Small factories run batches too short for a fenced robot cell. They want a six-axis collaborative arm on a wheeled pedestal, which one person pushes from machine to machine and which works beside people. We sell through dealers who set up the cells, and expect 1,000 units a year.

The arm works indoors among dust and splashes. Aisles are 1.5 m wide. Cells can be given floor fixings. Where there are none, the unit stands on its wheels and may run slower, but mustn't tip while it holds full load at full reach. When power fails the arm holds its load, and each axis can be freed by hand. The operator teaches it from a hand-held touch panel with an emergency stop on two separate channels.

The controller comes from another project. The pedestal carries it in a lockable, earthed, ventilated cabinet.

| Need | Target or limit |
|---|---|
| Payload and reach | 10 kg at 1,300 mm, without time limit |
| Tool speed, fixed in the cell | 2 m/s at full reach |
| Return to a taught point | within 0.2 mm |
| Turn of every axis | ±150° or more |
| Sag at full reach if power fails at rest | 60 mm at most |
| Contact with people | ISO/TS 15066 |
| Arm sealing | IP54 |
| Arm's mounting face | 800 to 1,000 mm above the floor |
| Pedestal's floor area, wheels at any angle, loose cables aside | 1.4 × 1.2 m |
| Mass without controller | 100 kg at most |
| Controller | 350 × 230 × 150 mm; takes 120 V, 350 W on average; gives 48 V, 10 A, and 25 A for seconds |
| Tool face | ISO 9409-1-50-4-M6; M8 eight-pin socket with 24 V, 0.5 A |
| Gripper supplied | flat parts to 2 kg, on the cell's 0.8 bar vacuum |
| Supply for cell tools | two separate 24 V circuits, 12 A each |

## Design

### What 10 kg at full reach asks

I set the links at 612 and 572.3 mm, and the last wrist axis 115.7 mm further on: 1,300 mm from the shoulder. The payload asks 98 N × 1.30 m = 128 N m of the shoulder. The links' own weight adds about 122 N m by estimate, so I design for 250 N m. The elbow sees 98 × 0.688 = 67 N m from the payload and about 113 N m in all.

A speed of 2 m/s at 1.3 m is 88°/s. I rate base and shoulder at 120°/s, and elbow and wrists at 180°/s.

Beside people that is too fast: with (29 + 13) / 1.3² = 25 kg behind it, the tool at 2 m/s strikes a chest with about 1,240 N, and ISO/TS 15066 allows 280. The controller must keep to 0.45 m/s unless a safety scanner, which each fast cell then needs, finds nobody in reach. Neither this nor the other three bracket switches below are in the model yet; both hold up its release, and so does the test of the shorted windings.

### Choices that the numbers settle

| Taken | Alternative | Why it loses |
|---|---|---|
| Strain wave gears | Planetary gears, 3 arcmin of play | 0.00087 rad × 1,300 mm = 1.1 mm at the tool; 0.2 is allowed |
| Three joint sizes | The large size everywhere | Gear and motor are 3.5 kg heavier; three at the wrist add about 124 N m, and 374 exceeds the shoulder's rating |
| Column of four 45 × 90 profiles in a cross | One such profile | Even counted as solid, it tilts the tool by at least 1.3 mm at 330 N m; the outer pair, 180 mm apart, gives 0.15 mm |
| Castors 900 × 784 mm apart | A base 800 mm wide, for doors | Wheels could touch down 235 mm from the column: 100 kg × 9.81 × 0.235 = 231 N m, less than the arm's 250 |

### Motors and gears in the joints

| N m at the joint | Shoulder | Elbow | Wrist |
|---|---|---|---|
| Needed at full reach | 250 | 113 | about 20 |
| Motor × 101 × 0.7 | 304 | 134 | 53 |
| Gear, without time limit | 281 | 140 | 51 |
| Rated, peak | 275, 330 | 130, 150 | 40, 56 |

The base has the shoulder's module. At 120°/s its motor turns at 2,020 rpm. Each gear brings its own crossed roller bearing, which takes the tilt. The large output flange is held by twelve M5 screws: 12 × 8.5 kN × 0.15 × 50 mm = 765 N m by friction.

With full load at full reach the shoulder has 80 N m left to accelerate about 29 kg m² of arm and load and, seen through the gear, about 13 kg m² of its own rotor, so it needs about 1.1 s to reach full speed.

The tubes are Ø110 × 3 and Ø85 × 2.5. Together they bend about 0.6 mm under the payload, the same each time.

### Joining closed joints

Every joint ends in a spigot that enters a collar. Radial screws hold it, twelve M6 on the large size, so nobody needs to reach inside. On that size two Ø5 dowels carry the torque: 330 N m / (2 × 63 mm) = 2.6 kN each. They aren't opposite each other, so the coupling goes together one way only. Slide rings under rubber bands cover the screws.

### A brake that may sag a little

A friction brake on the motor shaft would hold without sag, but lengthens the joint. The 60 mm allowed permits a sprung pin that drops between the three spokes of a steel star. Star and friction rings take 5 mm of length. A motor can turn 120° before it is caught, which is 1.19° at the joint. Until the pins catch, shoulder, elbow and wrist together give about 45 mm at the tool; a star that slips under the blow adds to that.

In a crash the star slips: 2 × 0.1 × 1,250 N × 17 mm × 101 = about 430 N m at the large joints. That lies above the 330 N m peak and below the 647 that the gear bears for a moment.

The shoulder falls into its pin with 250 × 0.0207 = 5.2 J. Gear friction aside, its star then slips 5.2 / (430 − 250) = 0.029 rad, or 37 mm at the tool, and the elbow's adds about 19. So when power fails, each board shorts its motor's windings through the lower transistors of its bridge until the pin has caught; the charge left in its 48 V capacitors feeds them. At half the speed the stars slip a quarter as far, 14 mm, which makes 59 in all; this, and whether the pins catch at full speed, has to be tested.

### Standing free, or fixed to the floor

With the castors trailing inward, the wheels touch down 392 − 38 = 354 mm from the column. Without ballast, at 81 kg plus payload, the unit would tip at 91 × 9.81 × 0.354 = 316 N m: enough for 250 N m at rest, but the shoulder's 330 N m peak could tip it. So two steel plates of 170 × 225 × 15 mm, 4.5 kg each, are bolted under the beams. They bring the unit to 90 kg, and it tips at 100 × 9.81 × 0.354 = 347 N m.

More ballast, up to the 100 kg limit, would give 110 × 9.81 × 0.354 = 382 N m. But at 120°/s about the base, arm and load also pull outward with 4.39 × 250 / 9.81 = 112 N, 1.03 m above the floor, and 330 + 115 = 445 N m. So full speed is tied to floor brackets. The legs' outer faces carry eight M8 slot nuts for four brackets, and a coded switch reads the key of the last one. Until it does, the controller must keep the tool within 800 mm of the column, base, shoulder and elbow under 30°/s and the wrists under 90°/s. I estimate 224 N m at most in that state, to be tested. One switch can't tell whether the other three brackets are on: each needs its own, in series. Switches that can be chained, and the way of their cables from leg to leg, have to be worked out.

### Wires through the axes

Wires outside the arm would wrap round it at ±150°. Here 48 V, the brakes' feed and a data pair run from board to board through the hollow output tubes, and twist over their free length. Each joint's board has two processors with an encoder each, one on the motor and one on the output. The stop button's two loops go straight to the controller.

### Pieces

| Pieces | Material | Process, and what it asks |
|---|---|---|
| Joint housings, elbow piece, foot | aluminium A356 | Gravity die cast, seats machined; walls of 4 to 5 mm on the elbow piece |
| Flanges, hubs, cable tubes, heat sinks | aluminium 6061-T6 | Turned |
| Motor shafts | 42CrMo4 | Turned and ground; steps rise toward one collar |
| Brake stars | spring steel | Laser cut, flat |
| Arm tubes | aluminium 6063-T6 | Sawn, ends bored, bonded and pinned |
| Caps; slide rings; bands | PP; acetal; NBR | Moulded, with draft on caps and rings |
| Legs, beams, posts | aluminium 6063-T6 | Extruded, sawn |
| Cart plates, except the 20 mm one under the arm | aluminium 5052-H32 | Laser cut |
| Ballast plates | steel S235, 15 mm | Laser cut, painted |
| Cabinet | steel DC01, 1.5 mm | Cut, bent, welded |
| Panel shells | PC-ABS | Moulded |
| Supply tray; its guard | aluminium 5052-H32; PC | Cut and bent |

Gears, motors, bearings, solenoids, castors, touch screen and the two 24 V supplies are bought.

### Assembly and service

The cart is bolted up first. Each joint is built aside: stator, then shaft with rotor, then gear and output flange from the front, and brake, heat sink and board from the rear. The arm grows from the foot, and each bus is threaded before its coupling closes. Three screws free a joint's cap. Under it lie the board, the plugs and the knob that lifts the brake pin by hand.

### Check against the brief

| Target | Verdict |
|---|---|
| 10 kg at 1,300 mm | Not shown yet when fixed: 250 of 275 N m, 113 of 130, but the links' share is an estimate, to be weighed, and the motors' heat in closed joints has to be worked out. Missed free-standing, where the arm is kept within 800 mm of the column |
| 2 m/s | Met when fixed, with nobody in reach: 2.09 rad/s × 1.3 m = 2.7 m/s. Lifting at 2 m/s takes 250 N m × 1.54 rad/s / 0.7 = 550 W, or 11.5 A, besides the windings' losses; the controller gives 25 A for seconds |
| 0.2 mm | To be tested |
| ±150° | Met by the joints themselves; the elbow has least, ±168°. On the cabinet's side the shoulder can't swing the arm that low. The outside vacuum hose and 24 V lead, once connected, limit base and wrist: their slack for ±150° has to be worked out and tested |
| 60 mm sag | Missed: about 45 mm until the pins catch, plus about 56 of slip; shorted windings have to cut the slip to 15, to be tested. That leaves no room for friction below 0.1, so a fourth spoke, which cuts the 45 to 34, has to be worked out |
| Release by hand | Met, after three screws; a freed shoulder drops, so the arm has to be propped first |
| No tipping at rest | Met: 250 of 347 N m |
| ISO/TS 15066 | Missed at 2 m/s; at 0.45 m/s to be tested |
| IP54 | To be tested. The supply tray's ends are slotted, so its mains terminals still need a splash baffle |
| Mounting face | Met: 906 mm |
| Floor area | Met: 1.21 × 1.04 m, which leaves 0.29 m in a 1.5 m aisle; one person's push is to be tested |
| Mass | Not shown: 90 kg estimated, with 9 kg of ballast; the pieces add up to nearer 96, which raises the tipping moment to about 368 N m. The rest to 100 is left for cables and for what the scales show, to be weighed; beyond that the ballast must get thinner |
| Controller's room | Met: 388 mm wide past the door's keeper, about 240 high above the mains inlet's plugs, about 170 deep. Lock, earth studs and two filtered vents are drawn; the fan and the controller's fastening aren't in the model yet |
| 350 W on average | To be tested with the controller |
| Two-channel stop | Wired; to be tested with the controller |
| Tool face and socket | Met: four M6 on Ø50; 24 V, 0.6 A |
| Gripper, 2 kg | Met for a part held level: two cups, 26 mm inside the lip, pull 85 N, 4.3 times the weight. Upright, it hangs by friction, to be tested |
| 24 V circuits | 14 A each by rating; whether the covered tray's heat leaves 12 has to be tested |
| 1,000 a year | Processes chosen for it; not costed |

Free-standing, the arm works only within 800 mm of the column, where the base axis moves the tool at about 0.4 m/s at most. The brief allows less speed there, not less reach: with the ballast, 347 N m against the 330 peak, slow work at full reach has to be worked out, dropping pins included.

Trade-offs that I accept:

- The unit doesn't pass a 0.9 m door.
- The supplied gripper can't lift the arm's full 10 kg.
- The 24 V supplies draw 13.6 A at 120 V and need their own 20 A circuit.

Two more hazards stay open:

- The joints have no hard stops, so the wires depend on the controller's limits; stops, or a turn count that outlasts a power cut, have to be worked out.
- A pin that drops at full speed may put about 990 MPa in a spoke; the strip's hardness has to be specified for that, and tested.

design.py (build123d, millimetres) builds the pieces and their assembly, and ends with product, the parts list, where each made piece names the folder of its shop programs. Its other words: bodies: what moves as one, the first standing still; joins: how the copies of a body hold; joints: a tree, each at 0 in the pose drawn; stops: copies that meet at the end of a range; couples: gears, screws, belts and cables; rolls: how it runs on the floor; springs: their two ends; cables: drawn only; order: each copy with the way it comes from, and how far; show: about six seconds of the product at work; along: threaded on before the wire is fixed; bends: pressed aside as the other moves; yearly: how many are made in a year; spec: the ratings, loads, sizes and flows of such a product; drives: what moves each axis; tools: tool points with their payload; harnesses: wires and cables with their ends, holds and runs, cut to length. Part 1 of 4:

FILE: design.py
"""Six-axis collaborative arm, 10 kg at 1300 mm, on a wheeled pedestal of slotted profile."""
import math
from dataclasses import dataclass
from functools import cache
from typing import NamedTuple

from build123d import *


# ---------------------------------------------------------------- arm: axes and pose
SHOULDER_HEIGHT = 127.3  # mounting face to J2
SHOULDER_OFFSET = 176  # J1 to the upper tube
UPPER_ARM = 612
ELBOW_OFFSET = 127.8  # upper tube back to the forearm
FOREARM = 572.3
WRIST_OFFSET = 115.7  # forearm to J5, and J4 to J6
TOOL_OFFSET = 92.2  # J5 to the tool face
POSE = {"base": 189, "shoulder": 140, "elbow": -30, "wrist 1": 118, "wrist 2": 88, "wrist 3": 155}
FOLDED = 12  # the elbow module turns 360 each way, but the wrist meets the shoulder this far from the full fold
RATIO = 101  # strain wave set of 100, flexspline held
LEAD_IN = 0.5
PRESS = 0.04  # on the diameter
HUB_PRESS = 0.07  # aluminium shrunk on steel; 0.045 is left at 80 C
SLIP, SPIGOT_PLAY = 0.04, 0.1
BEARING_PRESS = 0.0004  # of the diameter, for outer rings in aluminium
BEARING_GRIP, BEARING_SLIDE = 0.01, 0.02  # inner rings on steel, k5; rings that slide
SHAFT_CHAMFER = 0.3
BOND = 0.06
WASHER = 1.6  # ISO 7089, M6 and M8


class Bearing(NamedTuple):
    code: int
    bore: float
    outer: float
    width: float

    @property
    def seat(self):
        return round(self.outer * (1 - BEARING_PRESS) / 2, 3)


B6802, B6803, B6804 = Bearing(6802, 15, 24, 5), Bearing(6803, 17, 26, 5), Bearing(6804, 20, 32, 7)
B6805, B6806, B6807 = Bearing(6805, 25, 37, 7), Bearing(6806, 30, 42, 7), Bearing(6807, 35, 47, 7)


class Coupling(NamedTuple):
    """A spigot in a collar, clocked by two dowels and held by a ring of radial screws under a slide ring and a band"""
    width: float
    spigot: float  # radius
    flat: float  # axis to the screw seats
    count: int
    screw: tuple
    band: tuple  # start, width
    dowel: tuple  # diameter, length, how far it stands out of the spigot
    dowel_angles: tuple  # between the gear's screws, and not opposite each other, so that it goes together one way only


class Gear(NamedTuple):
    """Hat-type strain wave unit with its crossed roller bearing; radii and lengths"""
    size: int
    outer: float
    outer_bolts: float
    race: float
    spline: float
    spline_bolts: float
    length: float
    spline_width: float
    brim: float
    thread: int
    outer_screw: float
    spline_screw: float
    spline_count: int
    outer_count: int = 12


class Motor(NamedTuple):
    """Frameless motor; diameters and lengths"""
    outer: float
    stack: float
    overhang: float
    inner: float
    bore: float
    rim: float
    slots: int
    lead: float
    torque: float


class Disc(NamedTuple):
    """Disc spring of a brake's slip clutch, pressed by two thirds of its cone, where its force still rises steeply"""
    outer: float
    bore: float
    thickness: float
    free: float
    pressed: float


class Shaft(NamedTuple):
    """Hollow motor shaft, its bearings, the brake's circlip and the cable tube"""
    bore: float
    front: Bearing
    middle: Bearing
    groove: float
    clip: float
    tube: Bearing


RIM_SLANT = 20  # the cap's seat rises toward the side port
GASKET, GASKET_SET, GASKET_WIDTH = 2, 1.4, 3  # closed-cell foam, squeezed by a third
CAST_WALL = 5
CAP_WALL, CAP_BEAD, CAP_BEAD_HEIGHT, CAP_DRAFT = 2.4, 0.7, 3, 1.5
WELL, WELL_WALL, WELL_FLOOR, WELL_PILOT = 3.4, 1.6, 2, 1.2
BAND, BAND_STRETCH = 1.15, 0.0143  # how far it stands over its groove's floor; the share by which it is moulded smaller
SLIDE_RING_FILLET, SLIDE_RING_MOUTH = 0.6, (0.4, 5)  # between back and lips; how far the lips open at a half ring's ends, and over what angle
DOWEL_PLAY, SEAL_LAND = 0.02, 0.5  # in the collar's slots; how far the seal's track stands above the spigot and its holes
ADAPTER_LIP, SNAP_RING = 2, (1.5, 2.3, 0.6)  # on the two sides of the locating bearing: thickness, width, depth of the groove
SINK, SINK_HUB, PAD, PAD_FREE, BOARD = 4, 6, 0.5, 0.6, 1.6  # heat sink plate, thermal pad as squeezed and as cut, circuit board
BOARD_DOWEL, BOARD_DOWEL_PLAY = (2, 6), 0.05
GROMMET_HOLE, GROMMET_FLANGE, NOTCH = 12, (14, 1.5), 8  # the bus's way through the heat sink
BUS_SPACING, BUS_WINDOW = 5.6, 12.5  # between a power and a data socket; the room under the two
WIRE_BRACKET, WIRE_TIE = (1, 7), (-3, 15)  # thickness, width; x and height over the board at which the bus is tied to it
SHIM, CLIP_ROOM, TRACK_RING, READ_GAP, READER = 1.5, 2.5, 3, 0.5, (5, 6, 2)  # brake and encoder stack
ENCODER_HUB, ENCODER_DISC, SET_SCREW = 5, 1.2, (203, 2.1)  # the output encoder; its set screw's angle and depth under the top
TUBE_FLAT = (0.4, 4.5)  # under that screw: depth, length
WAVE = 0.7  # working height of the washer that preloads the shaft's bearings
SOLENOID, SOLENOID_LENGTH, SOLENOID_NOSE, SOLENOID_FLANGE, SOLENOID_POLE = 12, 20, 12, (14, 1.5), 12  # a spoke's blow gives 90 MPa in the nose
PLUNGER, PIN, PIN_TAIL, PIN_COLLAR, PIN_TIP, PIN_STROKE, PIN_SPRING = 7, 5, 4, (8.5, 1), 3, 2.8, 5.5  # dropped, it meets the star's whole edge
# The spring gives 0.43 N with the pin dropped and 0.69 N with it in; the hot coil starts it with 0.73 N.
SPRING_WIRE, SPRING_OUTER, SPRING_COILS, SPRING_FREE = 0.4, 8.2, 6, 13
KNOB = (12, 2.5)  # on the pin's tail, under the cap
# The star is light and springy: a pin that drops at full speed strikes with 0.83 kN at most, which gives 990 MPa in a spoke of hardened strip.
STAR, STAR_RIM, SPOKES, SPOKE_ROOT, SPOKE_TIP, SPOKE_REACH, SPOKE_FILLET = 2, 4, 3, 7, 1.6, 1, 6
GUIDE_WALL, GUIDE_LENGTH, GUIDE_PLAY = 1, 19, 0.8  # the channel round the motor's leads, and the room round it in heat sink and board
AIR_GAP = 0.6


@dataclass(frozen=True, eq=False)
class Module:
    """One size of joint. Its origin is where the side port (+x) meets the axis; the output looks down, the cap up."""
    name: str
    radius: float
    port: float  # radius of the side port
    front: float  # origin to the housing's front
    root: float  # origin to the port's collar
    blend: float
    rim: float  # origin to the middle of the cap's seat
    rim_wall: float
    sink_screws: tuple  # angles
    board_dowels: tuple  # angles
    crown: tuple  # the cap's top: height, tilt, how far it is drawn in, edge radius
    posts: tuple  # the cap's three standoffs: first angle, radius, length
    seal: float
    seal_seat: float  # radius
    coupling: Coupling
    gear: Gear
    motor: Motor
    shaft: Shaft
    disc: Disc
    track: float  # radius at which the encoders are read
    window: tuple  # cable way into the port: y, z, diameter
    notch: tuple  # cable way past the board: angle, radius, bore of its grommet
    spots: dict  # what stands on the board: angle, radius

    def __post_init__(self):
        """The stack along the axis, from the output face to the board."""
        at = self.__dict__
        at["z_face"] = -self.front - self.coupling.width
        at["z_spline"] = -self.front + self.seal + 1
        at["z_adapter"] = self.z_spline + self.gear.length
        at["z_shoulder"] = self.z_adapter + self.gear.thread
        at["z_hub"] = self.z_shoulder - ADAPTER_LIP
        at["z_middle"] = self.z_hub - self.shaft.middle.width
        at["z_stator"] = self.z_shoulder + 1 + self.motor.overhang
        at["z_stop"] = self.z_stator + self.motor.stack
        at["z_star"] = self.z_stop + self.motor.overhang + 1
        at["z_disc"] = self.z_star - SHIM - self.disc.free + self.disc.pressed
        at["z_clip"] = self.z_star + STAR + SHIM
        at["z_track"] = self.z_clip + CLIP_ROOM
        at["z_sink"] = self.z_track + TRACK_RING + 1 + SINK_HUB - SINK
        at["z_board"] = self.z_sink + SINK + PAD
        at["z_top"] = self.z_board + BOARD
        at["z_cap"] = self.z_top + WIRE_BRACKET[0] + self.posts[2]
        at["z_shaft"] = self.z_spline - self.shaft.front.width
        at["z_tube"] = self.z_shaft - 5
        at["z_end"] = self.z_top + READER[2] + READ_GAP + ENCODER_HUB


LARGE = Module(
    "Large", radius=75, port=74, front=79, root=82, blend=5, rim=53, rim_wall=3.5, sink_screws=(90, 210, 330), board_dowels=(165, 315),
    crown=(85, 7, 4, 10), posts=(60, 57, 35), seal=6, seal_seat=71.5,
    coupling=Coupling(15, 63, 67.6, 12, (6, 14), (7.5, 6), (5, 12, 4), (7.5, 172.5)),
    gear=Gear(32, 71, 66, 57, 55, 50, 42, 14, 4, 5, 40, 35, 12),
    motor=Motor(115, 25, 6.5, 87, 72, 2.8, 24, 3.7, 4.3),
    shaft=Shaft(24, B6806, B6807, 28.6, 1.5, B6803),
    disc=Disc(63, 31, 1.6, 2.8, 0.85),  # 1250 N: slips at 430 N m of the joint; the drive gives 330, and the gear bears 647 in a crash
    track=24, window=(0, 24, 30), notch=(0, 60, 5.2),
    spots={"port": (322, 48), "tube": (35, 42), "solenoid": (100, 42), "brake": (130, 50), "motor": (250, 42), "leads": (284, 51), "reader": (180, 24)})
MEDIUM = Module(
    "Medium", radius=60, port=58, front=58.6, root=61, blend=3, rim=36, rim_wall=5, sink_screws=(105, 255, 335), board_dowels=(165, 355),
    crown=(64, 9, 4, 9), posts=(60, 45, 15), seal=5, seal_seat=55.5,
    coupling=Coupling(10.6, 49.5, 53, 8, (4, 10), (2.3, 6), (5, 10, 3), (45, 180)),
    gear=Gear(25, 55, 51, 44, 42.5, 38.5, 34, 10, 3.5, 4, 35, 25, 16),
    motor=Motor(85, 18, 5.5, 63, 51, 2.2, 18, 2.9, 1.9),
    shaft=Shaft(19.5, B6805, B6806, 23.9, 1.2, B6803),
    disc=Disc(50, 25.4, 1.2, 2.2, 0.65),  # 690 N: 200 N m, between 150 and 284
    track=20, window=(24, 24, 22), notch=(27, 46, 5.2),
    spots={"port": (349, 33), "tube": (75, 32), "solenoid": (120, 32), "brake": (153, 41), "motor": (280, 32), "leads": (317, 37.5), "reader": (180, 20)})
SMALL = Module(
    "Small", radius=45, port=44, front=53.7, root=53, blend=4, rim=32, rim_wall=3.5, sink_screws=(90, 210, 330), board_dowels=(165, 315),
    crown=(56, 5, 3, 7), posts=(60, 31, 25), seal=4, seal_seat=41.5,
    coupling=Coupling(9, 37, 39.8, 8, (3, 8), (4.6, 3), (4, 8, 2.5), (45, 180)),
    gear=Gear(17, 40, 37, 31.5, 30, 27, 26.5, 6.5, 3, 3, 30, 20, 16),
    motor=Motor(68, 10, 5, 50, 40, 2, 18, 1.9, 0.75),
    shaft=Shaft(17, B6804, B6805, 19, 1.2, B6802),
    disc=Disc(40, 20.4, 0.9, 1.6, 0.45),  # 310 N: 75 N m, between 56 and 110
    track=18, window=(0, 11, 20), notch=(0, 33, 3.6),
    spots={"port": (327, 28), "tube": (33, 28), "solenoid": (108, 27), "brake": (138, 34), "motor": (245, 31), "leads": (279, 31.5), "reader": (180, 18)})

UPPER_TUBE, FOREARM_TUBE = (110, 3), (85, 2.5)  # diameter, wall
TUBE_LAP, TUBE_SKIM, GLUE_LINE, TUBE_DOWEL = 40, 0.5, 0.1, (5, 10)  # the tubes' ends are bored, bonded and pinned
STUB_WALL, STUB_ROOT, STUB_FILLET = 3, 6, 0.8  # a flange's stub in the tube; its wall where it leaves a wider spigot, 65 MPa in the fillet at peak torque
TIE_PIN = ("Lower elbow", 50)  # there one pin is longer, and the bus that the elbow twists is tied to it
FLARES = {"Shoulder": (LARGE, UPPER_TUBE, 14), "Upper elbow": (MEDIUM, UPPER_TUBE, 4), "Lower elbow": (MEDIUM, FOREARM_TUBE, 6), "Wrist": (SMALL, FOREARM_TUBE, 4)}
FOOT, FOOT_FLANGE, FOOT_BOLTS, FOOT_HOLE, FOOT_PIN = 190, 8, 170, 8.5, 8
PIN_HOLE, PIN_SLOT = FOOT_PIN + DOWEL_PLAY, 10  # foot and riser each go over two pins: a hole locates, and a slot that points at it clocks
FOOT_HEIGHT = SHOULDER_HEIGHT + LARGE.z_face
GLAND_HEIGHT, GLAND_SEAT = 20.5, 74.1  # cable entry at the back
FOOT_EARTH, EARTH_POCKET = (115, 67.5, 6), 12  # the earth screw under the foot: angle, radius, height
ELBOW_WINDOW, ELBOW_POSTS = (-20, 50), 35  # z and diameter; length of its standoffs
ELBOW_LUGS = MEDIUM.z_cap - ELBOW_POSTS
# Tool face to ISO 9409-1-50-4-M6
TOOL_BOSS, TOOL_BOSS_HEIGHT, TOOL_RECESS, TOOL_BOLTS, TOOL_PIN = 63, 6.5, 31.5, 50, 6
TOOL_HEIGHT = TOOL_OFFSET + SMALL.z_face
TOOL_FLOOR, TOOL_SPACER, TOOL_BOARD, TOOL_POSTS = 13.5, 3, 64, ((90, 27), (180, 27), (270, 27))
TOOL_TIE = (-9, -17)  # where the bus is tied to the board, through two holes
TOOL_TIE_HOLES = [(TOOL_TIE[0], TOOL_TIE[1] + side * 3) for side in (-1, 1)]
SOCKET_HEIGHT, SOCKET_SEAT = 22, 44
CUP_BAR, CUP_BOSS, CUP_TURN, CUP_X, CUP_Y = 17, 30, 23, 45, (-43, 8)
TIE, TIE_HEAD = (7.6, 1.6), (12, 10, 7)  # cable ties round the arm
G18, G18_PITCH, G18_STUD = 9.73, 0.907, 6.5  # G1/8 pipe thread

# ---------------------------------------------------------------- cart
GRID = 45
SLOT, SLOT_LIP, SLOT_ROOM, SLOT_DEPTH, CORE_HOLE = 10, 4.5, 20, 13.5, 6.8  # slot 10 of the 45 series
LEG, BEAM, POST = 20 * GRID, 19 * GRID, 12 * GRID
LEG_X, BEAM_Y, COLUMN = 10 * GRID, 2 * GRID, 5 * GRID
PLATE, THICK_PLATE, ARM_PLATE = 6, 8, 20
BALLAST, BALLAST_X = (170, COLUMN, 15), 5 * GRID  # two steel plates under the beams, so that the shoulder's peak torque can't tip the cart
RISER, RISER_PIN_DEPTH = 48, 10
CASTOR_Y, CASTOR_HEIGHT, CASTOR_HOLES, CASTOR_TRAIL, WHEEL, TREAD = 392, 155, (80, 60), 38, 125, 32
CASTOR_PLATE, CASTOR_TURN, TYRE = (100, 110), -35, 7
SPARE_HOLE, SPARE_PITCH = 6.6, (56, 28)  # two rows of four, for smaller castors
TYRE_KEY = (2, 16)  # the ridge on which the tyre is moulded
BEAM_Z = CASTOR_HEIGHT + THICK_PLATE
DECK_Z = BEAM_Z + 2 * GRID
COLUMN_Z = DECK_Z + POST + GRID
MOUNT_Z = COLUMN_Z + ARM_PLATE + RISER
BUMPER, BUMPER_NOSE, BUMPER_WALL = 60, (34, 78), 3
BUMPER_LAND = 2  # at the rim the wall has only its draft, so that the gate is trimmed flush
DOCK_TUBE, DOCK_LENGTH, DOCK_FOOT, DOCK_Y = (20, 1.5), 90, (22, 18), 410  # they lead the cell's lines over the legs, and hold nothing
DOCK_STOP_Y = -315  # the block behind the front right tube
ANCHOR_Y = 5 * GRID  # the cell's four floor brackets go on the legs' outer faces here, each with two M8
DOCK_SWITCH, DOCK_SWITCH_FOOT, DOCK_SWITCH_SOCKET = (26, 30, 18), 2, 10  # it reads the coded key of the last bracket to go on

# ---------------------------------------------------------------- control box, pendant, auxiliary supply
SHEET = 1.5
BOX_WIDTH, BOX_HEIGHT, BOX_DEPTH, BOX_LIP, BOX_Z = 475, 294, 203, 16, DECK_Z + 84
BRACKET, BRACKET_SCREWS = (20, 130, 30), 110
BRACKET_Z = (45, 249)
DOOR_GAP, DOOR_EDGE, DOOR_DEPTH, DOOR_FACE, DOOR_TONGUE = 8, 14, 57, 330, 30
DOOR_SEAL = 12  # foam, squeezed to the gap
DOOR_PIVOT, DOOR_PLAY, PIVOT_SHOULDER, DOOR_SWING = (-8, -231), 1.2, (5.5, 3), 90
DOOR_CHECK, CHECK_SLOT = (125, 34), 4.5  # the screw that ends the swing: angle and distance from the pivot
DOOR_STUDS, DOOR_STUD_Y = (110, 195, 280), -190
LOCK_Y, LOCK, LOCK_FLATS, LOCK_LENGTH, LOCK_CAM, KEEPER_HEIGHT = 140, 19, 16, 25, (40, 18, 2), 50
CAM_RAMP = (10, 4.5)  # the cam's leading edge is bent, and draws the door into its seals: length, rise
CLINCH = {4: (5.4, 0.9, 7.9, 2), 6: (8.7, 0.9, 11, 4)}  # clinch nuts: hole, shank, diameter, height
FILTER, FILTER_DEPTH, FILTER_SCREWS, FILTER_AT = 125, 8, 105, (-68, 208)  # for a 120 mm fan
BOX_SOCKETS = {"Arm": (-45, 190, 25), "Pendant": (-120, -200, 20), "Network": (-155, -165, 20), "Dock": (-120, 190, 20)}  # x, y, thread
EARTH_STUDS = {"inlet": (-35, -120, -90), "arm": (-45, 110, 90), "door": (-140, -110, 180)}  # x, y, way of the lug
CORD_HOOK, HOLDER_FOOT, CORD_Z, CORD_PITCH = (50, 7), 14, 497, 7.5  # the loop that holds a coiled cord
PLUG, RING_LUG, LOCK_WASHER, M4_WASHER, M4_NUT = (24, 28, 42), 0.8, 0.5, 0.8, 3.2
MAINS_INLET, INLET_CUTOUT = (-35, -200), (27.5, 31.5)  # IEC 60320 C14 with a fuse drawer
PENDANT, PENDANT_CORNER, PENDANT_FACE, PENDANT_BACK, PENDANT_WALL = (240, 335), 16, 14, 14, 3
PENDANT_AT, PENDANT_TURN = (-288, -15), -13
PENDANT_LIP, LIP_PLAY = (1.2, 2.5), 0.15  # the back's lip in the face's rebate: thickness, height
GRIP, GRIP_X, GRIP_DEPTH, GRIP_DRAFT, GRIP_EDGE = (50, 280), 50, 50, 2, 6  # hollow hand grip along the back, which takes the cable
GRIP_ROOT = PENDANT_WALL / 2  # the fillet between grip and back
HANGER, HANGER_SHEET, HANGER_X, HANGER_SCREWS = (240, 24), 2, -45, 180  # Z rail on the back: length, height; it hooks into its twin on the cabinet's door
SCREEN_DEPTH, SCREEN_EAR, SCREEN_SCREWS = 10, (10, 1.5), (214, 240)
SCREEN, SCREEN_Y, BUTTON_Y, POWER_X = (186, 248), -18, 140, 60
GUIDE_AT = (95, 132)  # the hand-guiding button on the back, under the fingers that hold the pendant
STOP_COLLAR, GLAND_WASHER = (40, 1.5), 1
TRAY, TRAY_AT, TRAY_SHEET = (276, 130, 165), (-468, 245), 2
TRAY_GLAND, TRAY_VENT, TRAY_VENT_PITCH = (35, 138), (4, 80), 12  # in the tray's ends
TERMINALS, TERMINAL_PITCH, TERMINAL_EAR, TERMINAL_SCREWS = (34, 36, 18), (8, 10), 4, 50  # mains block: pitch of its rows and of its poles
TERMINALS_AT, TRAY_EARTH = (-117, 105), (-117, 30)  # x and z on the tray's back wall
SUPPLY, SUPPLY_X, SUPPLY_Y, SUPPLY_SCREWS = (215, 30, 115), 10, (30, 85), 150

UP = (Align.CENTER, Align.CENTER, Align.MIN)
DOWN = (Align.CENTER, Align.CENTER, Align.MAX)
PITCH = {3: 0.5, 4: 0.7, 5: 0.8, 6: 1, 8: 1.25}


# ---------------------------------------------------------------- sketches and holes
def polar(angle, radius, z=0):
    return (radius * math.cos(math.radians(angle)), radius * math.sin(math.radians(angle)), z)


def around(count, start=0):
    return [start + k * 360 / count for k in range(count)]


def corners(x, y):
    return [(i * x / 2, k * y / 2) for i in (-1, 1) for k in (-1, 1)]


def slope(angle):
    return math.tan(math.radians(angle))


def section(points, plane=Plane.XZ):
    """A closed outline; a third number at a corner is its radius."""
    with BuildSketch(plane) as sketch:
        with BuildLine():
            Polyline(*[p[:2] for p in points], close=True)
        make_face()
        for p in points:
            if len(p) > 2:
                fillet(sketch.vertices().sort_by_distance((p[0], p[1], 0))[0], p[2])
    return sketch.sketch


def broken(points):
    """A half section (radius, z); a third number at a corner is its chamfer."""
    out = []
    for before, p, after in zip(points[-1:] + points, points, points[1:] + points[:1]):
        for q in (before, after) if len(p) > 2 else ():
            share = p[2] / math.dist(p[:2], q[:2])
            out.append((p[0] + (q[0] - p[0]) * share, p[1] + (q[1] - p[1]) * share))
        if len(p) == 2:
            out.append(p)
    return out


def ring(inner, outer, low, high):
    return [(inner, low), (outer, low), (outer, high), (inner, high)]


class Drilling(NamedTuple):
    at: tuple
    along: tuple
    d: float
    depth: float  # of the full diameter
    thread: float = 0
    thread_depth: float = 0
    pitch: float = 0
    reamed: bool = False


def tapped(at, along, thread, depth, pitch=None):
    pitch = pitch or PITCH[thread]
    return Drilling(at, along, round(thread - pitch + 0.001, 1), depth + 2 * pitch, thread, depth, pitch)


def drill(holes, flat=False):
    """Cuts the holes in the part that is being built; flat: they are reamed to the depth of the drill's point."""
    tools = []
    for hole in holes:
        points = [(0, 0), (hole.thread / 2, 0), (hole.thread / 2, hole.thread_depth), (hole.d / 2, hole.thread_depth)] if hole.thread else [(0, 0), (hole.d / 2, 0)]
        outline = section([*points, (hole.d / 2, hole.depth + 0.3 * hole.d * flat), (0, hole.depth + 0.3 * hole.d)])
        tools.append(Plane(hole.at, z_dir=hole.along).location * Solid.revolve(outline.face(), 360, Axis.Z))
    add(tools, mode=Mode.SUBTRACT)


def slanted(z, angle):
    """A plane through the axis at z that rises toward +x."""
    return Plane((0, 0, z), x_dir=(1, 0, slope(angle)), z_dir=(-slope(angle), 0, 1))


def oval(radius, z, angle):
    """What a cylinder leaves on a slanted plane."""
    with BuildSketch(slanted(z, angle)) as sketch:
        Ellipse(radius / math.cos(math.radians(angle)), radius)
    return sketch.sketch


def strip(points, thickness, radius, plane=Plane.XY):
    """The section of a bent sheet, from the corners of its middle line and the inner bend radius."""
    with BuildSketch(plane) as sketch:
        with BuildLine() as middle:
            FilletPolyline(*points, radius=radius + thickness / 2)
        trace(middle.line, thickness)
    return sketch.sketch


# ---------------------------------------------------------------- couplings between modules
def collar_radius(j):
    return j.coupling.flat + 0.4


def collar_section(j, z=0):
    c = j.coupling
    return broken([(c.spigot, z), (collar_radius(j), z), (collar_radius(j), z + c.width - 0.7), (c.spigot, z + c.width - 0.7, LEAD_IN)])


def ring_angles(j):
    return around(j.coupling.count, 180 / j.coupling.count)


def collar_holes(j, place):
    c = j.coupling
    clear = {3: 3.2, 4: 4.3, 6: 6.4}[c.screw[0]]
    return [Drilling(tuple((place * Pos(polar(a, c.flat, c.width / 2))).position), tuple((Rot(*place.orientation) * Pos(polar(a, -1))).position), clear, c.flat - c.spigot + 0.5) for a in ring_angles(j)]


def spigot_holes(j, through=0):
    c = j.coupling
    depth = through or c.screw[1] - (c.flat - c.spigot) + 2 * PITCH[c.screw[0]]
    return [tapped(polar(a, c.spigot, c.width / 2), polar(a, -1), c.screw[0], depth) for a in ring_angles(j)]


def spigot_dowel_holes(j, through=0):
    c, (d, length, proud) = j.coupling, j.coupling.dowel
    return [Drilling(polar(a, c.spigot, c.width / 2), polar(a, -1), d, through or length - proud - 1, reamed=True) for a in j.coupling.dowel_angles]


def dowel_slot(j):
    """Its width, and the height of its floor."""
    c = j.coupling
    return c.dowel[0] + DOWEL_PLAY, (c.width - c.dowel[0]) / 2 - 0.5


@cache
def collar(j):
    slot, floor = dowel_slot(j)
    with BuildPart() as part:
        revolve(section(collar_section(j)))
        with PolarLocations(j.coupling.flat, j.coupling.count, ring_angles(j)[0]):  # seats of the screw heads
            Box(2, 30, j.coupling.width, align=(Align.MIN, Align.CENTER, Align.MIN), mode=Mode.SUBTRACT)
        with Locations(*[Rot(0, 0, a) * Pos(j.coupling.flat, 0, floor) for a in j.coupling.dowel_angles]):
            Box(12, slot, j.coupling.width, align=UP, mode=Mode.SUBTRACT)
    return part.part


def slide_ring_section(j):
    width, (start, band) = j.coupling.width, j.coupling.band
    foot, back = collar_radius(j) + 0.05, j.port - 0.3
    lip = max(0.95, width / 12)
    inner, outer = (back - 1.6 - foot) * slope(5), (back - foot) * slope(5)  # draft
    outside = [(foot, 0.1), (back, 0.1 + outer), (back, start - 0.1), (back - 0.5, start), (back - 0.5, start + band), (back, start + band + 0.1), (back, width - 0.15 - outer), (foot, width - 0.15)]
    return outside + [(foot, width - lip), (back - 1.6, width - lip - inner, SLIDE_RING_FILLET), (back - 1.6, lip + inner, SLIDE_RING_FILLET), (foot, lip)]


def slide_ring_mouth(j):
    """Draft for the lips' ends, which also leads them over the collar."""
    foot, (wider, angle) = slide_ring_section(j)[0][0], SLIDE_RING_MOUTH
    return section([(foot + wider, 0), polar(angle, foot)[:2], polar(180 - angle, foot)[:2], (-foot - wider, 0)], Plane.XY)


def make_slide_ring(j):
    """One of two half rings that cover a screw ring."""
    with BuildPart() as part:
        revolve(section(slide_ring_section(j)), revolution_arc=180)
        extrude(slide_ring_mouth(j), j.coupling.width, mode=Mode.SUBTRACT)
    return part.part


def band_section(j):
    """As moulded; it sits stretched."""
    floor = j.port - 0.8
    return ring(round(floor * (1 - BAND_STRETCH), 2), floor + BAND, 0, j.coupling.band[1])


def make_band(j):
    with BuildPart() as part:
        revolve(section(band_section(j)))
    return part.part


# ---------------------------------------------------------------- housings and caps
def port_place(j):
    return Pos(j.root, 0, 0) * Rot(0, 90, 0)


@cache
def tee(j):
    """Barrel and side port with their blend, longer than they end up."""
    with BuildPart() as part:
        Cylinder(j.radius, 3 * j.radius, rotation=(0, 0, 180))
        Cylinder(j.port, 1.6 * j.radius, rotation=(0, 90, 0), align=UP)
        fillet([e for e in part.edges() if e.geom_type == GeomType.BSPLINE], j.blend)
    return part.part


@cache
def skin(j):
    with BuildPart() as part:
        add(tee(j))
        split(bisect_by=slanted(j.rim, RIM_SLANT), keep=Keep.BOTTOM)
        split(bisect_by=Plane.XY.offset(-j.front), keep=Keep.TOP)
        split(bisect_by=Plane.YZ.offset(j.root), keep=Keep.BOTTOM)
        add(port_place(j) * collar(j))
    return part.part


def port_throat(j):
    return j.coupling.spigot - 2


@cache
def port_room(j):
    """The cored hollow between the port and the barrel"""
    wide = j.port - CAST_WALL
    floor = round(math.sqrt(j.radius ** 2 - (wide - 6) ** 2))
    with BuildPart() as part:
        revolve(section([(floor, 0), (floor, wide), (j.root - 8, wide), (j.root - 4, port_throat(j)), (j.root + 40, port_throat(j)), (j.root + 40, 0)], Plane.XY), Axis.X)
        Cylinder(j.radius - 0.5, 3 * j.radius, rotation=(0, 0, 180), mode=Mode.SUBTRACT)
    return part.part


def sink_radius(j):
    return j.radius - j.rim_wall


def sink_screws(j, z=0):
    return [polar(a, sink_radius(j) - 4, z) for a in j.sink_screws]


def sink_bosses(j, width):
    with BuildSketch() as sketch:
        with Locations(*[Rot(0, 0, a) * Pos(sink_radius(j) + 1, 0) for a in j.sink_screws]):
            SlotCenterToCenter(10, width)
    return sketch.sketch


@cache
def rear_room(j):
    """The cored room behind the motor, with three bosses for the heat sink and the cable window"""
    y, z, window = j.window
    with BuildPart() as part:
        with Locations((0, 0, j.z_stop + 3)):
            Cylinder(sink_radius(j) - 1.5, 2 * j.radius, align=UP, rotation=(0, 0, 180))
        extrude(Pos(0, 0, j.z_stop + 3) * sink_bosses(j, 7.5), j.z_sink - j.z_stop - 1.5, mode=Mode.SUBTRACT)
        with Locations((0.55 * j.radius, y, z)):
            Cylinder(window / 2, 0.47 * j.radius, rotation=(0, 90, 0), align=UP)
    return part.part


def housing_bores(j):
    """From the front: seal seat, gear seat, stator seat, and the way past the windings, as (radius, floor)"""
    return [(j.seal_seat, j.seal - j.front), (j.gear.outer, j.z_shoulder), ((j.motor.outer + BOND) / 2, j.z_stop), (j.motor.outer / 2 - 1.2, j.z_stop + 3)]


def case_angles(j):
    return around(j.gear.outer_count, 180 / j.gear.outer_count)


def spline_angles(j):
    """They lie between the radial screws of the flange's spigot."""
    return around(j.gear.spline_count, ring_angles(j)[0] - 180 / j.gear.spline_count)


def housing_holes(j):
    g = j.gear
    grip = g.length - g.spline_width - 1 + g.thread
    gear = [tapped(polar(a, g.outer_bolts, j.z_shoulder), (0, 0, 1), g.thread, g.outer_screw - grip + 2 * PITCH[g.thread]) for a in case_angles(j)]
    return gear + [tapped(at, (0, 0, -1), 3, 7) for at in sink_screws(j, j.z_sink)] + collar_holes(j, port_place(j))


def housing_profile(j):
    points, z = [], -j.front
    for radius, floor in housing_bores(j):
        points += [(radius + LEAD_IN, z), (radius, z + LEAD_IN), (radius, floor)]
        z = floor
    return list(dict.fromkeys(points))


def make_housing(j):
    with BuildPart() as part:
        add(skin(j))
        add(port_room(j), mode=Mode.SUBTRACT)
        add(rear_room(j), mode=Mode.SUBTRACT)
        revolve(section([(0, -j.front), *housing_profile(j), (0, j.z_stop + 3)], Plane.YZ), mode=Mode.SUBTRACT)
        with Locations((0, 0, j.z_sink)):  # seat of the heat sink
            Cylinder(sink_radius(j), j.radius, align=UP, rotation=(0, 0, 180), mode=Mode.SUBTRACT)
        drill(housing_holes(j))
    return part.part


def cap_posts(j, z=0):
    return [polar(a, j.posts[1], z) for a in around(3, j.posts[0])]


ELBOW_COLLAR = Pos(0, 0, -MEDIUM.front) * Rot(180, 0, 0)


@cache
def elbow_room():
    """The cored hollow of the angle piece, with three lugs for the cap's standoffs"""
    j, inner = MEDIUM, MEDIUM.radius - 4
    with BuildPart() as part:
        revolve(section([(0, -j.front - 40), (port_throat(j), -j.front - 40), (port_throat(j), 4 - j.front), (inner, 8 - j.front), (inner, 2 * j.radius), (0, 2 * j.radius)], Plane.YZ))
        with BuildSketch(Plane.XY.offset(ELBOW_LUGS)):
            with PolarLocations(j.posts[1] + 8, 3, j.posts[0]):
                SlotCenterToCenter(16, 9)
        extrude(amount=-11, mode=Mode.SUBTRACT)
        with Locations((0, 0, ELBOW_WINDOW[0])):
            Cylinder(ELBOW_WINDOW[1] / 2, j.root, rotation=(0, 90, 0), align=UP)
    return part.part


def elbow_holes():
    j = MEDIUM
    return [tapped(at, (0, 0, -1), 3, 7) for at in cap_posts(j, ELBOW_LUGS)] + collar_holes(j, port_place(j)) + collar_holes(j, ELBOW_COLLAR)


def make_elbow_piece():
    with BuildPart() as part:
        add(skin(MEDIUM))
        add(ELBOW_COLLAR * collar(MEDIUM))
        add(port_room(MEDIUM), mode=Mode.SUBTRACT)
        add(elbow_room(), mode=Mode.SUBTRACT)
        drill(elbow_holes())
    return part.part


@cache
def cap_body(j, wall=0):
    """The cap's outside, or the room within that wall; it reaches 4 below the seat."""
    height, tilt, inset, edge = j.crown
    with BuildPart() as part:
        loft([oval(j.radius - wall, j.rim + GASKET_SET - 4, RIM_SLANT), oval(j.radius - inset - wall, height - wall, tilt)], ruled=True)
        fillet(part.faces().filter_by(GeomType.PLANE).sort_by(Axis.Z)[-1].edges(), edge - wall)
    return part.part


@cache
def cap_outside(j):
    seat = j.rim + GASKET_SET
    with BuildPart() as part:
        add(cap_body(j))
        loft([oval(j.radius + CAP_BEAD, seat - 1, RIM_SLANT), oval(j.radius + CAP_BEAD - 0.15, seat + CAP_BEAD_HEIGHT, RIM_SLANT)], ruled=True)
        split(bisect_by=slanted(seat, RIM_SLANT), keep=Keep.TOP)
    return part.part


def cap_bosses(j):
    """Three bosses, each with a pilot that finds its standoff."""
    low = j.z_cap
    bosses = []
    for at in cap_posts(j):
        with BuildPart() as boss:
            revolve(section([(0, low), (WELL - 0.1, low), (WELL + 0.2, low - WELL_PILOT), (WELL + WELL_WALL, low - WELL_PILOT), (WELL + WELL_WALL + 30 * slope(CAP_DRAFT), low + 30), (0, low + 30)]))
            split(bisect_by=slanted(j.crown[0] + at[0] * slope(j.crown[1]) - 1.6, j.crown[1]), keep=Keep.BOTTOM)
        bosses.append(Pos(at) * boss.part)
    return bosses


def cap_wells(j):
    low = j.z_cap
    with BuildPart() as well:
        revolve(section([(0, low), (1.7, low), (1.7, low + WELL_FLOOR), (WELL, low + WELL_FLOOR), (WELL + 30 * slope(CAP_DRAFT), low + 30), (0, low + 30)]))
    return [Pos(at) * well.part for at in cap_posts(j)]


def make_cap(j):
    with BuildPart() as part:
        add(cap_outside(j))
        add(cap_body(j, CAP_WALL), mode=Mode.SUBTRACT)
        add(cap_bosses(j))
        add(cap_wells(j), mode=Mode.SUBTRACT)
    return part.part


def make_cap_gasket(j):
    stretch = 1 / math.cos(math.radians(RIM_SLANT))
    with BuildPart() as part:
        with BuildSketch():
            Ellipse(j.radius * stretch, j.radius)
            Ellipse((j.radius - GASKET_WIDTH) * stretch, j.radius - GASKET_WIDTH, mode=Mode.SUBTRACT)
        extrude(amount=GASKET)
    return part.part


# ---------------------------------------------------------------- inside a joint
def output_flange_section(j):
    c, g, b = j.coupling, j.gear, j.shaft.front
    seat, pocket, dish, sliding = j.z_spline - j.z_face, j.z_shaft - WAVE - j.z_face, j.z_tube - j.z_face, (b.outer + BEARING_SLIDE) / 2
    mouth, outer, bore = g.spline_bolts - g.thread - 1.5, c.spigot - SPIGOT_PLAY / 2, j.shaft.tube.bore / 2
    land = c.spigot + SEAL_LAND
    return broken([(mouth, 0), (outer, 0, LEAD_IN), (outer, c.width), (land, c.width + 1.5), (land, seat + 1.5, 0.3), (g.spline, seat + 1.5, 0.3), (g.spline, seat), (sliding, seat, LEAD_IN),
                   (sliding, pocket), (bore, pocket, 0.2), (bore, dish), (mouth - dish, dish)])


def spline_screw_seat(j):
    """Depth of the counterbores: each screw goes 1.5 diameters into the bearing's inner ring."""
    g = j.gear
    return j.z_spline - j.z_face + g.spline_width + 1.5 * g.thread - g.spline_screw


def output_flange_bolts(j):
    return [Drilling(polar(a, j.gear.spline_bolts), (0, 0, 1), j.gear.thread + 0.4, j.z_spline - j.z_face + 0.5) for a in spline_angles(j)]


def counterbore(thread):
    return {3: 6.5, 4: 8, 5: 10, 6: 11, 8: 15}[thread]


def make_output_flange(j):
    with BuildPart() as part:
        revolve(section(output_flange_section(j)))
        with PolarLocations(j.gear.spline_bolts, j.gear.spline_count, spline_angles(j)[0]):
            Cylinder(counterbore(j.gear.thread) / 2, spline_screw_seat(j), align=UP, mode=Mode.SUBTRACT)
        drill(output_flange_bolts(j) + spigot_holes(j))
        drill(spigot_dowel_holes(j), flat=True)
    return part.part


def cable_tube_section(j):
    b = j.shaft.tube
    seat, bore, length, bearing = b.bore / 2, b.bore / 2 - 1.5, j.z_end - j.z_tube, j.z_sink + SINK - b.width - j.z_tube
    shoulder, sliding = j.z_shaft - WAVE - j.z_tube, seat - BEARING_SLIDE / 2
    return broken([(bore, 0, 0.6), (seat + PRESS / 2, 0, 0.3), (seat + PRESS / 2, shoulder), (seat + 0.5, shoulder), (seat + 0.5, bearing), (sliding, bearing), (sliding, length, 0.3), (bore, length, 0.6)])


def tube_flat(j):
    """From the axis to the flat that clocks the output encoder."""
    return j.shaft.tube.bore / 2 - TUBE_FLAT[0]


def make_cable_tube(j):
    with BuildPart() as part:
        revolve(section(cable_tube_section(j), Plane.YZ))
        with Locations((tube_flat(j), 0, j.z_end - j.z_tube)):
            Box(2, 10, TUBE_FLAT[1], align=(Align.MIN, Align.CENTER, Align.MAX), mode=Mode.SUBTRACT)
    return part.part


def cam_seat(j):
    return j.shaft.front.bore + 3


def hub_seat(j):
    return j.shaft.middle.bore - 2


def motor_shaft_section(j):
    s = j.shaft
    steps = [(s.front.bore + BEARING_GRIP, j.z_spline), (cam_seat(j) + PRESS, j.z_spline + j.gear.spline_width), (s.middle.bore + 3, j.z_middle),
             (s.middle.bore + BEARING_GRIP, j.z_hub - 0.2), (hub_seat(j) + HUB_PRESS, j.z_disc), (s.front.bore, j.z_track), (s.front.bore - 1 - BOND, j.z_track + TRACK_RING)]
    points, low = [(s.bore / 2, 0)], 0
    for k, (d, z) in enumerate(steps):
        points += [(d / 2, low, SHAFT_CHAMFER) if k < 2 else (d / 2, low), (d / 2, z - j.z_shaft, SHAFT_CHAMFER) if k > 2 else (d / 2, z - j.z_shaft)]
        low = z - j.z_shaft
    return broken([*points, (s.bore / 2, low)])


def circlip_groove(j):
    low = j.z_clip - j.z_shaft
    return ring(j.shaft.groove / 2, j.shaft.front.bore / 2, low - 0.1, low + j.shaft.clip)  # DIN 471


def make_motor_shaft(j):
    with BuildPart() as part:
        revolve(section(motor_shaft_section(j)))
        revolve(section(circlip_groove(j)), mode=Mode.SUBTRACT)
    return part.part


def rotor_hub_section(j):
    """Its nose holds the locating bearing's inner ring against the shaft's collar."""
    seat, bore, nose, rim = (j.motor.bore - BOND) / 2, hub_seat(j) / 2, j.shaft.middle.bore / 2 + 1.5, j.motor.bore / 2 + 1.5
    magnets, length = j.z_stator - 2 - j.z_hub, j.z_disc - j.z_hub
    return broken([(bore, 0, 0.3), (nose, 0), (nose, magnets - 2), (rim, magnets - 2), (rim, magnets), (seat, magnets), (seat, length, 0.3), (bore, length)])


def make_rotor_hub(j):
    with BuildPart() as part:
        revolve(section(rotor_hub_section(j)))
    return part.part


def snap_groove(j):
    b = j.shaft.middle
    return ring(b.seat, b.outer / 2 + SNAP_RING[2], ADAPTER_LIP + b.width, ADAPTER_LIP + b.width + SNAP_RING[0] + 0.1)


def adapter_section(j):
    b, outer, t = j.shaft.middle, j.gear.outer - SPIGOT_PLAY / 2, j.gear.thread
    lip, hub, length = b.outer / 2 - 1.5, min(b.outer / 2 + 3, round(pitch_radius(j) - 0.9, 1)), 2 * ADAPTER_LIP + b.width + SNAP_RING[0]
    return broken([(lip, 0, LEAD_IN), (outer, 0, LEAD_IN), (outer, t, 0.3), (hub, t), (hub, length, LEAD_IN), (b.seat, length, LEAD_IN), (b.seat, ADAPTER_LIP), (lip, ADAPTER_LIP)])


def adapter_holes(j):
    g = j.gear
    return [Drilling(polar(a, g.outer_bolts), (0, 0, 1), g.thread + 0.4, g.thread + 0.5) for a in case_angles(j)]


def make_adapter_plate(j):
    with BuildPart() as part:
        revolve(section(adapter_section(j)))
        revolve(section(snap_groove(j)), mode=Mode.SUBTRACT)
        drill(adapter_holes(j))
    return part.part


def make_brake_star(j):
    """The pin drops between two spokes; the star slips between its rings in a crash. A bonded dry film keeps the friction at 0.08 to 0.12, greasy or not."""
    hub, tip = j.shaft.front.bore / 2 + STAR_RIM, j.spots["solenoid"][1] + SPOKE_REACH
    foot = SPOKE_ROOT + (SPOKE_ROOT - SPOKE_TIP) * STAR_RIM / (tip - hub)
    spoke = section([(hub - STAR_RIM, -foot / 2), (tip, -SPOKE_TIP / 2, 0.5), (tip, SPOKE_TIP / 2, 0.5), (hub - STAR_RIM, foot / 2)], Plane.XY)
    with BuildPart() as part:
        with BuildSketch() as flat:
            Circle(hub)
            with PolarLocations(0, SPOKES, 180 / SPOKES):
                add(spoke)
            fillet([v for v in flat.vertices() if abs(math.hypot(v.X, v.Y) - hub) < 0.01 and abs(v.Y) > 0.01], SPOKE_FILLET)
            Circle(j.shaft.front.bore / 2 + 0.1, mode=Mode.SUBTRACT)
        extrude(amount=STAR)
    return part.part


def plug_size(j, spot):
    """The room round a socket's pins under the board: along the rim, and across."""
    return (19, 6.5) if j is LARGE and spot == "motor" else {"motor": (13, 5), "brake": (7, 5)}[spot]


def on_board(j, spot, z=0):
    """The place of a socket or lead on the board: x runs along the rim."""
    angle, radius = j.spots[spot]
    return Pos(polar(angle, radius, z)) * Rot(0, 0, angle + 90)


def lead_pitch(j):
    return j.motor.lead + 0.5


def lead_guide(j):
    """Width and depth of the channel, and how far its back lies inward of the leads."""
    return math.ceil(2 * lead_pitch(j) + j.motor.lead) + 2 * GUIDE_WALL, math.ceil(j.motor.lead) + GUIDE_WALL, (j.motor.lead + BOND) / 2 + GUIDE_WALL


def make_lead_guide(j):
    """It stands on the winding with its back to the brake star; the leads are bonded in it."""
    width, depth, _ = lead_guide(j)
    with BuildPart() as part:
        with BuildSketch():
            Rectangle(width, depth, align=(Align.CENTER, Align.MIN))
            with Locations((0, GUIDE_WALL)):
                Rectangle(width - 2 * GUIDE_WALL, depth, align=(Align.CENTER, Align.MIN), mode=Mode.SUBTRACT)
        extrude(amount=GUIDE_LENGTH)
    return part.part


def notch_place(j, z=0):
    return Rot(0, 0, j.notch[0]) * Pos(j.notch[1], 0, z)


def cable_ways(j, width=NOTCH):
    """The keyhole for the bus wires, open to the rim by that width, and the notch for the motor's leads, which come out of it sideways with their plug on."""
    with BuildSketch() as sketch:
        with Locations(notch_place(j)):
            Circle(GROMMET_HOLE / 2)
            with Locations((10, 0)):
                SlotCenterToCenter(20, width)
        guide, _, back = lead_guide(j)
        with Locations(on_board(j, "leads") * Pos(0, back + GUIDE_PLAY)):
            RectangleRounded(guide + 2 * GUIDE_PLAY, sink_radius(j) - j.spots["leads"][1] + 8, 2.5, align=(Align.CENTER, Align.MAX))
    return sketch.sketch


def pin_windows(j):
    with BuildSketch() as sketch:
        with Locations(on_board(j, "port"), on_board(j, "tube")):
            Circle(BUS_WINDOW / 2)
        for spot in ("motor", "brake"):
            with Locations(on_board(j, spot)):
                SlotOverall(*plug_size(j, spot))
        with Locations(on_board(j, "reader")):
            Circle(4.25)
    return sketch.sketch


def heat_sink_section(j):
    seat, outer = j.shaft.tube.seat, sink_radius(j) - 0.05
    low = SINK - SINK_HUB
    return broken([(seat - 1.2, low), (seat + 1.5, low), (seat + 1.5, 0), (outer, 0, 0.3), (outer, SINK, 0.3), (seat, SINK, 0.3), (seat, SINK - j.shaft.tube.width), (seat - 1.2, SINK - j.shaft.tube.width)])


def board_dowels(j, z=0):
    return [polar(a, sink_radius(j) - 5, z) for a in j.board_dowels]


def heat_sink_holes(j):
    down = (0, 0, -1)
    return ([Drilling(at, down, 3.4, SINK + 0.5) for at in sink_screws(j, SINK)] + [tapped(at, down, 3, SINK + 1) for at in cap_posts(j, SINK)]
            + [tapped(polar(*j.spots["solenoid"], SINK), down, SOLENOID_NOSE, SINK + 2, 1)] + [Drilling(at, down, BOARD_DOWEL[0], SINK + 1, reamed=True) for at in board_dowels(j, SINK)])


def make_heat_sink(j):
    with BuildPart() as part:
        revolve(section(heat_sink_section(j), Plane.YZ))
        extrude(cable_ways(j), SINK, mode=Mode.SUBTRACT)
        extrude(pin_windows(j), SINK, mode=Mode.SUBTRACT)
        drill(heat_sink_holes(j))
    return part.part


def board_outline(j):
    with BuildSketch() as sketch:
        Circle(sink_radius(j) - 2)
        Circle(j.shaft.tube.bore / 2 + 2.5, mode=Mode.SUBTRACT)
        add(cable_ways(j, GROMMET_FLANGE[0] + 1), mode=Mode.SUBTRACT)
        add(sink_bosses(j, 7), mode=Mode.SUBTRACT)
        with Locations(on_board(j, "solenoid")):
            Circle(SOLENOID_FLANGE[0] / 2 + 0.5, mode=Mode.SUBTRACT)
    return sketch.sketch


def make_drive_board(j):
    with BuildPart() as part:
        extrude(board_outline(j), BOARD)
        with Locations(*cap_posts(j)):
            Hole(1.6)
        with Locations(*board_dowels(j)):
            Hole((BOARD_DOWEL[0] + BOARD_DOWEL_PLAY) / 2)
    return part.part


def make_thermal_pad(j):
    """The board is clamped on three steel washers that lie in the pad's holes."""
    with BuildPart() as part:
        extrude(board_outline(j), PAD_FREE)
        extrude(pin_windows(j), PAD_FREE, mode=Mode.SUBTRACT)
        with Locations(*cap_posts(j)):
            Hole(3.75)
        with Locations(*board_dowels(j)):
            Hole(1.25)
    return part.part


def wire_bracket_line(j):
    middle, post, (x, z) = WIRE_BRACKET[0] / 2, -j.posts[1], WIRE_TIE
    over = j.z_end - j.z_top + 2
    return [(post - 4, middle), (post + 6.5, middle), (post + 6.5, over), (x - middle, over), (x - middle, z + 3.5)]


def make_wire_bracket(j):
    """It reaches over the encoder and holds the bus on the axis, clear of the turning tube's rim."""
    thickness, width = WIRE_BRACKET
    with BuildPart() as part:
        extrude(strip(wire_bracket_line(j), thickness, thickness, Plane.XZ), width / 2, both=True)
        with Locations((-j.posts[1], 0)):
            Cylinder(1.6, 4 * thickness, mode=Mode.SUBTRACT)
        with Locations(*[(WIRE_TIE[0], y, WIRE_TIE[1]) for y in (-width / 2, width / 2)]):  # the tie's waist
            Box(4 * thickness, 2, 3, mode=Mode.SUBTRACT)
    return part.part


def make_brake_spring():
    with BuildPart() as part:
        revolve(section(ring(SPRING_OUTER / 2 - SPRING_WIRE, SPRING_OUTER / 2, 0, PIN_SPRING)))
    return part.part


# ---------------------------------------------------------------- bought parts of a joint
def pitch_radius(j):
    return j.gear.size * 1.27


def o_rings(j):
    """Bore of the rings (cord 1) on the circular spline's face and on the flexspline's brim."""
    return round(2 * pitch_radius(j) + 3), round(2 * j.gear.outer_bolts - j.gear.thread - 5)


def o_ring_groove(bore, low):
    return ring(bore / 2 - 0.15, bore / 2 + 1.15, low, low + 0.8)


def raceway(j):
    g = j.gear
    middle = (g.spline_width + 1 + g.length - g.brim) / 2
    vee = g.thread - 1.5
    return [(g.race, middle - vee), (g.race + vee, middle), (g.race, middle + vee)]


def make_circular_spline(j):
    g = j.gear
    with BuildPart() as part:
        revolve(section(broken([(pitch_radius(j) + 0.5, 0), (g.spline - SLIP / 2, 0, LEAD_IN), (g.spline - SLIP / 2, g.spline_width), (pitch_radius(j) + 0.5, g.spline_width)])))
        revolve(section(o_ring_groove(o_rings(j)[0], 0)), mode=Mode.SUBTRACT)
        with PolarLocations(g.spline_bolts, g.spline_count, spline_angles(j)[0]):
            Hole(g.thread / 2 + 0.2)
    return part.part


def inner_ring_holes(j):
    g = j.gear
    return [tapped(polar(a, g.spline_bolts, g.spline_width), (0, 0, 1), g.thread, 2 * g.thread) for a in spline_angles(j)]

def make_output_bearing_inner(j):
    g, bore = j.gear, pitch_radius(j) + 2
    with BuildPart() as part:
        revolve(section([(bore, g.spline_width), (g.race, g.spline_width), *raceway(j), (g.race, g.length - g.brim - 0.5), (bore, g.length - g.brim - 0.5)]))
        drill(inner_ring_holes(j))
    return part.part


def make_output_bearing_outer(j):
    g, low, high = j.gear, j.gear.spline_width + 1, j.gear.length - j.gear.brim
    with BuildPart() as part:
        revolve(section([(g.outer - SLIP / 2, high), (g.outer - SLIP / 2, low), *[(r + 0.05, z) for r, z in [(g.race, low), *raceway(j), (g.race, high)]]]))
        with PolarLocations(g.outer_bolts, g.outer_count, case_angles(j)[0]):
            Hole(g.thread / 2 + 0.2)
    return part.part


def make_flexspline(j):
    g, r, brim = j.gear, pitch_radius(j), j.gear.length - j.gear.brim
    inner = o_rings(j)[1] / 2 - 1
    with BuildPart() as part:
        revolve(section([(r - 0.4, 0.5), (r + 0.4, 0.5), (r + 0.4, g.spline_width), (r + 0.1, g.spline_width + 1), (r + 0.1, brim), (g.outer - SLIP / 2, brim), (g.outer - SLIP / 2, g.length),
                         (inner, g.length), (inner, brim + 0.5), (r - 0.4, brim + 0.5)]))
        revolve(section(o_ring_groove(o_rings(j)[1], g.length - 0.8)), mode=Mode.SUBTRACT)
        with PolarLocations(g.outer_bolts, g.outer_count, case_angles(j)[0]):
            Hole(g.thread / 2 + 0.2)
    return part.part


def make_wave_generator(j):
    """The cam in its thin ball bearing, drawn round"""
    r, bore, high = pitch_radius(j) - 0.45, cam_seat(j) / 2, j.gear.spline_width
    with BuildPart() as part:
        revolve(section(broken([(bore, 0.8), (r, 0.8), (r, high, LEAD_IN), (bore, high, 0.3)])))
        for low in (0.8, high - 1):  # between the bearing's rings
            revolve(section(ring(0.8 * r, 0.94 * r, low, low + 1)), mode=Mode.SUBTRACT)
    return part.part


def make_stator(j):
    m = j.motor
    outer, inner = m.outer / 2 - m.rim, m.inner / 2 + 1.3
    with BuildPart() as part:
        revolve(section(broken([(m.inner / 2, 0), (inner, 0), (inner, -m.overhang, 1), (outer, -m.overhang, 1), (outer, 0), (m.outer / 2, 0), (m.outer / 2, m.stack), (outer, m.stack),
                                (outer, m.stack + m.overhang), (inner, m.stack + m.overhang, 1), (inner, m.stack), (m.inner / 2, m.stack)])))
        with Locations((0, 0, -m.overhang)), PolarLocations((outer + inner) / 2, m.slots, 5):  # between the coils
            Box(outer - inner + 2, 1, 1.5 * m.overhang, mode=Mode.SUBTRACT)
        with Locations(on_board(j, "leads", m.stack + m.overhang)), GridLocations(lead_pitch(j), 0, 3, 1):  # sleeved phase leads
            Cylinder(m.lead / 2, j.z_top + 1 - j.z_stop - m.overhang, align=UP)
    return part.part


def make_rotor(j):
    m = j.motor
    with BuildPart() as part:
        revolve(section(ring(m.bore / 2, m.inner / 2 - AIR_GAP, 0, m.stack + 4)))
        with PolarLocations(m.inner / 2 - AIR_GAP, {18: 20, 24: 28}[m.slots], 5):  # between the magnets
            Box(4, 0.5, m.stack + 4, align=UP, mode=Mode.SUBTRACT)
    return part.part


def make_bearing_ring(b, outer):
    split_at = b.bore / 2 + 0.16 * (b.outer - b.bore)
    with BuildPart() as part:
        if outer:
            revolve(section(broken([(split_at + 0.05, 0), (b.outer / 2, 0, 0.3), (b.outer / 2, b.width, 0.3), (split_at + 0.05, b.width)])))
        else:
            revolve(section(broken([(b.bore / 2, 0, 0.3), (split_at, 0), (split_at, b.width), (b.bore / 2, b.width, 0.3)])))
    return part.part


def make_output_seal(j):
    lip, outer = j.coupling.spigot + SEAL_LAND - 0.05, j.seal_seat + 0.02
    with BuildPart() as part:
        revolve(section([(lip + 0.6, 0), (outer, 0), (outer, j.seal), (outer - 1.2, j.seal), (outer - 1.2, 1.2), (lip + 1.6, 1.2), (lip + 1.4, j.seal - 0.5), (lip + 0.4, j.seal - 0.5), (lip, j.seal - 1.2)]))
    return part.part


def make_o_ring(bore):
    with BuildPart() as part:
        Torus(bore / 2 + 0.5, 0.5)
    return part.part


def make_washer(bore, outer, thickness):
    with BuildPart() as part:
        revolve(section(ring(bore / 2, outer / 2, 0, thickness)))
    return part.part


def make_disc_spring(j):
    """Drawn at the working height."""
    outer, bore, high = j.disc.outer / 2, j.disc.bore / 2, j.disc.free - j.disc.pressed
    with BuildPart() as part:
        revolve(section([(bore, high - j.disc.thickness), (outer - 1, 0), (outer, 0), (outer, j.disc.thickness), (bore + 1, high), (bore, high)]))
    return part.part


def make_brake_shim(j):
    """A hardened, ground ring on each side of the star. The upper one is chosen on the test bench, in steps of 0.05; each moves the slip torque by 4 to 8 %."""
    return make_washer(j.shaft.front.bore + 0.1, j.shaft.front.bore + 10, SHIM)


def make_wave_washer(j):
    """Three waves, drawn at the working height."""
    rise, outer = (WAVE - 0.3) / 2, j.shaft.front.outer / 2
    rims = [Edge.make_spline([polar(a, r, rise + rise * math.cos(math.radians(3 * a))) for a in around(36)], periodic=True) for r in (outer - 3, outer - 0.2)]
    with BuildPart() as part:
        extrude(Face.make_surface_from_curves(*rims), amount=0.3, dir=(0, 0, 1))
    return part.part


def make_circlip(j):
    inner = j.shaft.groove / 2
    with BuildPart() as part:
        with BuildSketch():
            with Locations((0, 0.5)):
                Circle(inner + 2.5)
            with Locations((-3.8, -inner - 1.2), (3.8, -inner - 1.2)):
                Circle(2.2)
                Circle(0.9, mode=Mode.SUBTRACT)
            Circle(inner, mode=Mode.SUBTRACT)
            Rectangle(3.6, 2 * inner, align=(Align.CENTER, Align.MAX), mode=Mode.SUBTRACT)
        extrude(amount=j.shaft.clip)
    return part.part


def make_snap_ring(j):
    outer = j.shaft.middle.outer / 2 + SNAP_RING[2]
    with BuildPart() as part:
        revolve(section(ring(outer - SNAP_RING[1], outer, 0, SNAP_RING[0])), revolution_arc=340)
    return part.part


def make_bus_grommet(j):
    """Split on one side, to go round the wires."""
    bore, hole, rim, flange = j.notch[2] / 2, GROMMET_HOLE / 2, GROMMET_FLANGE[0] / 2, GROMMET_FLANGE[1]
    with BuildPart() as part:
        revolve(section(broken([(bore, -flange, 1), (rim, -flange, 1), (rim, 0), (hole, 0), (hole, SINK), (rim, SINK), (rim, SINK + flange, 1), (bore, SINK + flange, 1)])), revolution_arc=358)
    return part.part


def make_motor_encoder_ring(j):
    return make_washer(j.shaft.front.bore - 1, 2 * j.track + 5, TRACK_RING)


def encoder_screw(j):
    """Place of the set screw in the output encoder's hub, with its tip on the cable tube's flat."""
    return Location((tube_flat(j) + 4, 0, j.z_end - j.z_sink - SINK - SET_SCREW[1]), (0, 90, 0))


def make_output_encoder_ring(j):
    """It comes off the tube when the board under it is changed."""
    bore, high = j.shaft.tube.bore / 2, j.z_end - j.z_sink - SINK
    low, rim = high - ENCODER_HUB, j.track + 2.5
    with BuildPart() as part:
        revolve(section([(bore, 0), (bore + 1.2, 0), (bore + 1.2, low), (rim, low), (rim, low + ENCODER_DISC), (bore + 4, low + ENCODER_DISC), (bore + 4, high), (bore, high)], Plane.YZ))
        with Locations(encoder_screw(j)):
            Cylinder(1.5, 10, mode=Mode.SUBTRACT)
    return part.part


MOTOR_READER = PAD + SINK_HUB + 1 - READ_GAP


def make_read_head(height):
    with BuildPart() as part:
        Box(READER[1], READER[0], height, align=UP)
    return part.part


def make_solenoid():
    bore, tail, (flange, high) = PLUNGER / 2 + 0.05, PIN_TAIL / 2 + 0.05, SOLENOID_FLANGE
    with BuildPart() as part:
        revolve(section([(bore, -SINK), (SOLENOID_NOSE / 2, -SINK), (SOLENOID_NOSE / 2, 0), (flange / 2, 0), (flange / 2, high), (SOLENOID / 2, high), (SOLENOID / 2, SOLENOID_LENGTH),
                         (tail, SOLENOID_LENGTH), (tail, SOLENOID_POLE), (bore, SOLENOID_POLE)]))
        with Locations((0, 0, SOLENOID_LENGTH)), PolarLocations(SOLENOID / 2, 2, 90):  # spanner flats
            Box(2, SOLENOID, 3, align=DOWN, mode=Mode.SUBTRACT)
    return part.part


def make_brake_pin():
    """The solenoid's plunger, drawn pulled in. The spring sits on a solid collar, so no groove lies between tip and guide."""
    seat, (collar, thickness), knob = -SINK - PIN_SPRING, PIN_COLLAR, SOLENOID_LENGTH + PIN_STROKE
    tip, top = seat - thickness - PIN_TIP, knob + KNOB[1]
    with BuildPart() as part:
        revolve(section(broken([(0, tip), (PIN / 2, tip, 0.3), (PIN / 2, seat - thickness), (collar / 2, seat - thickness), (collar / 2, seat), (PLUNGER / 2, seat), (PLUNGER / 2, SOLENOID_POLE, 0.3),
                                (PIN_TAIL / 2, SOLENOID_POLE), (PIN_TAIL / 2, knob), (1.5, knob), (1.5, top), (0, top)])))
    return part.part
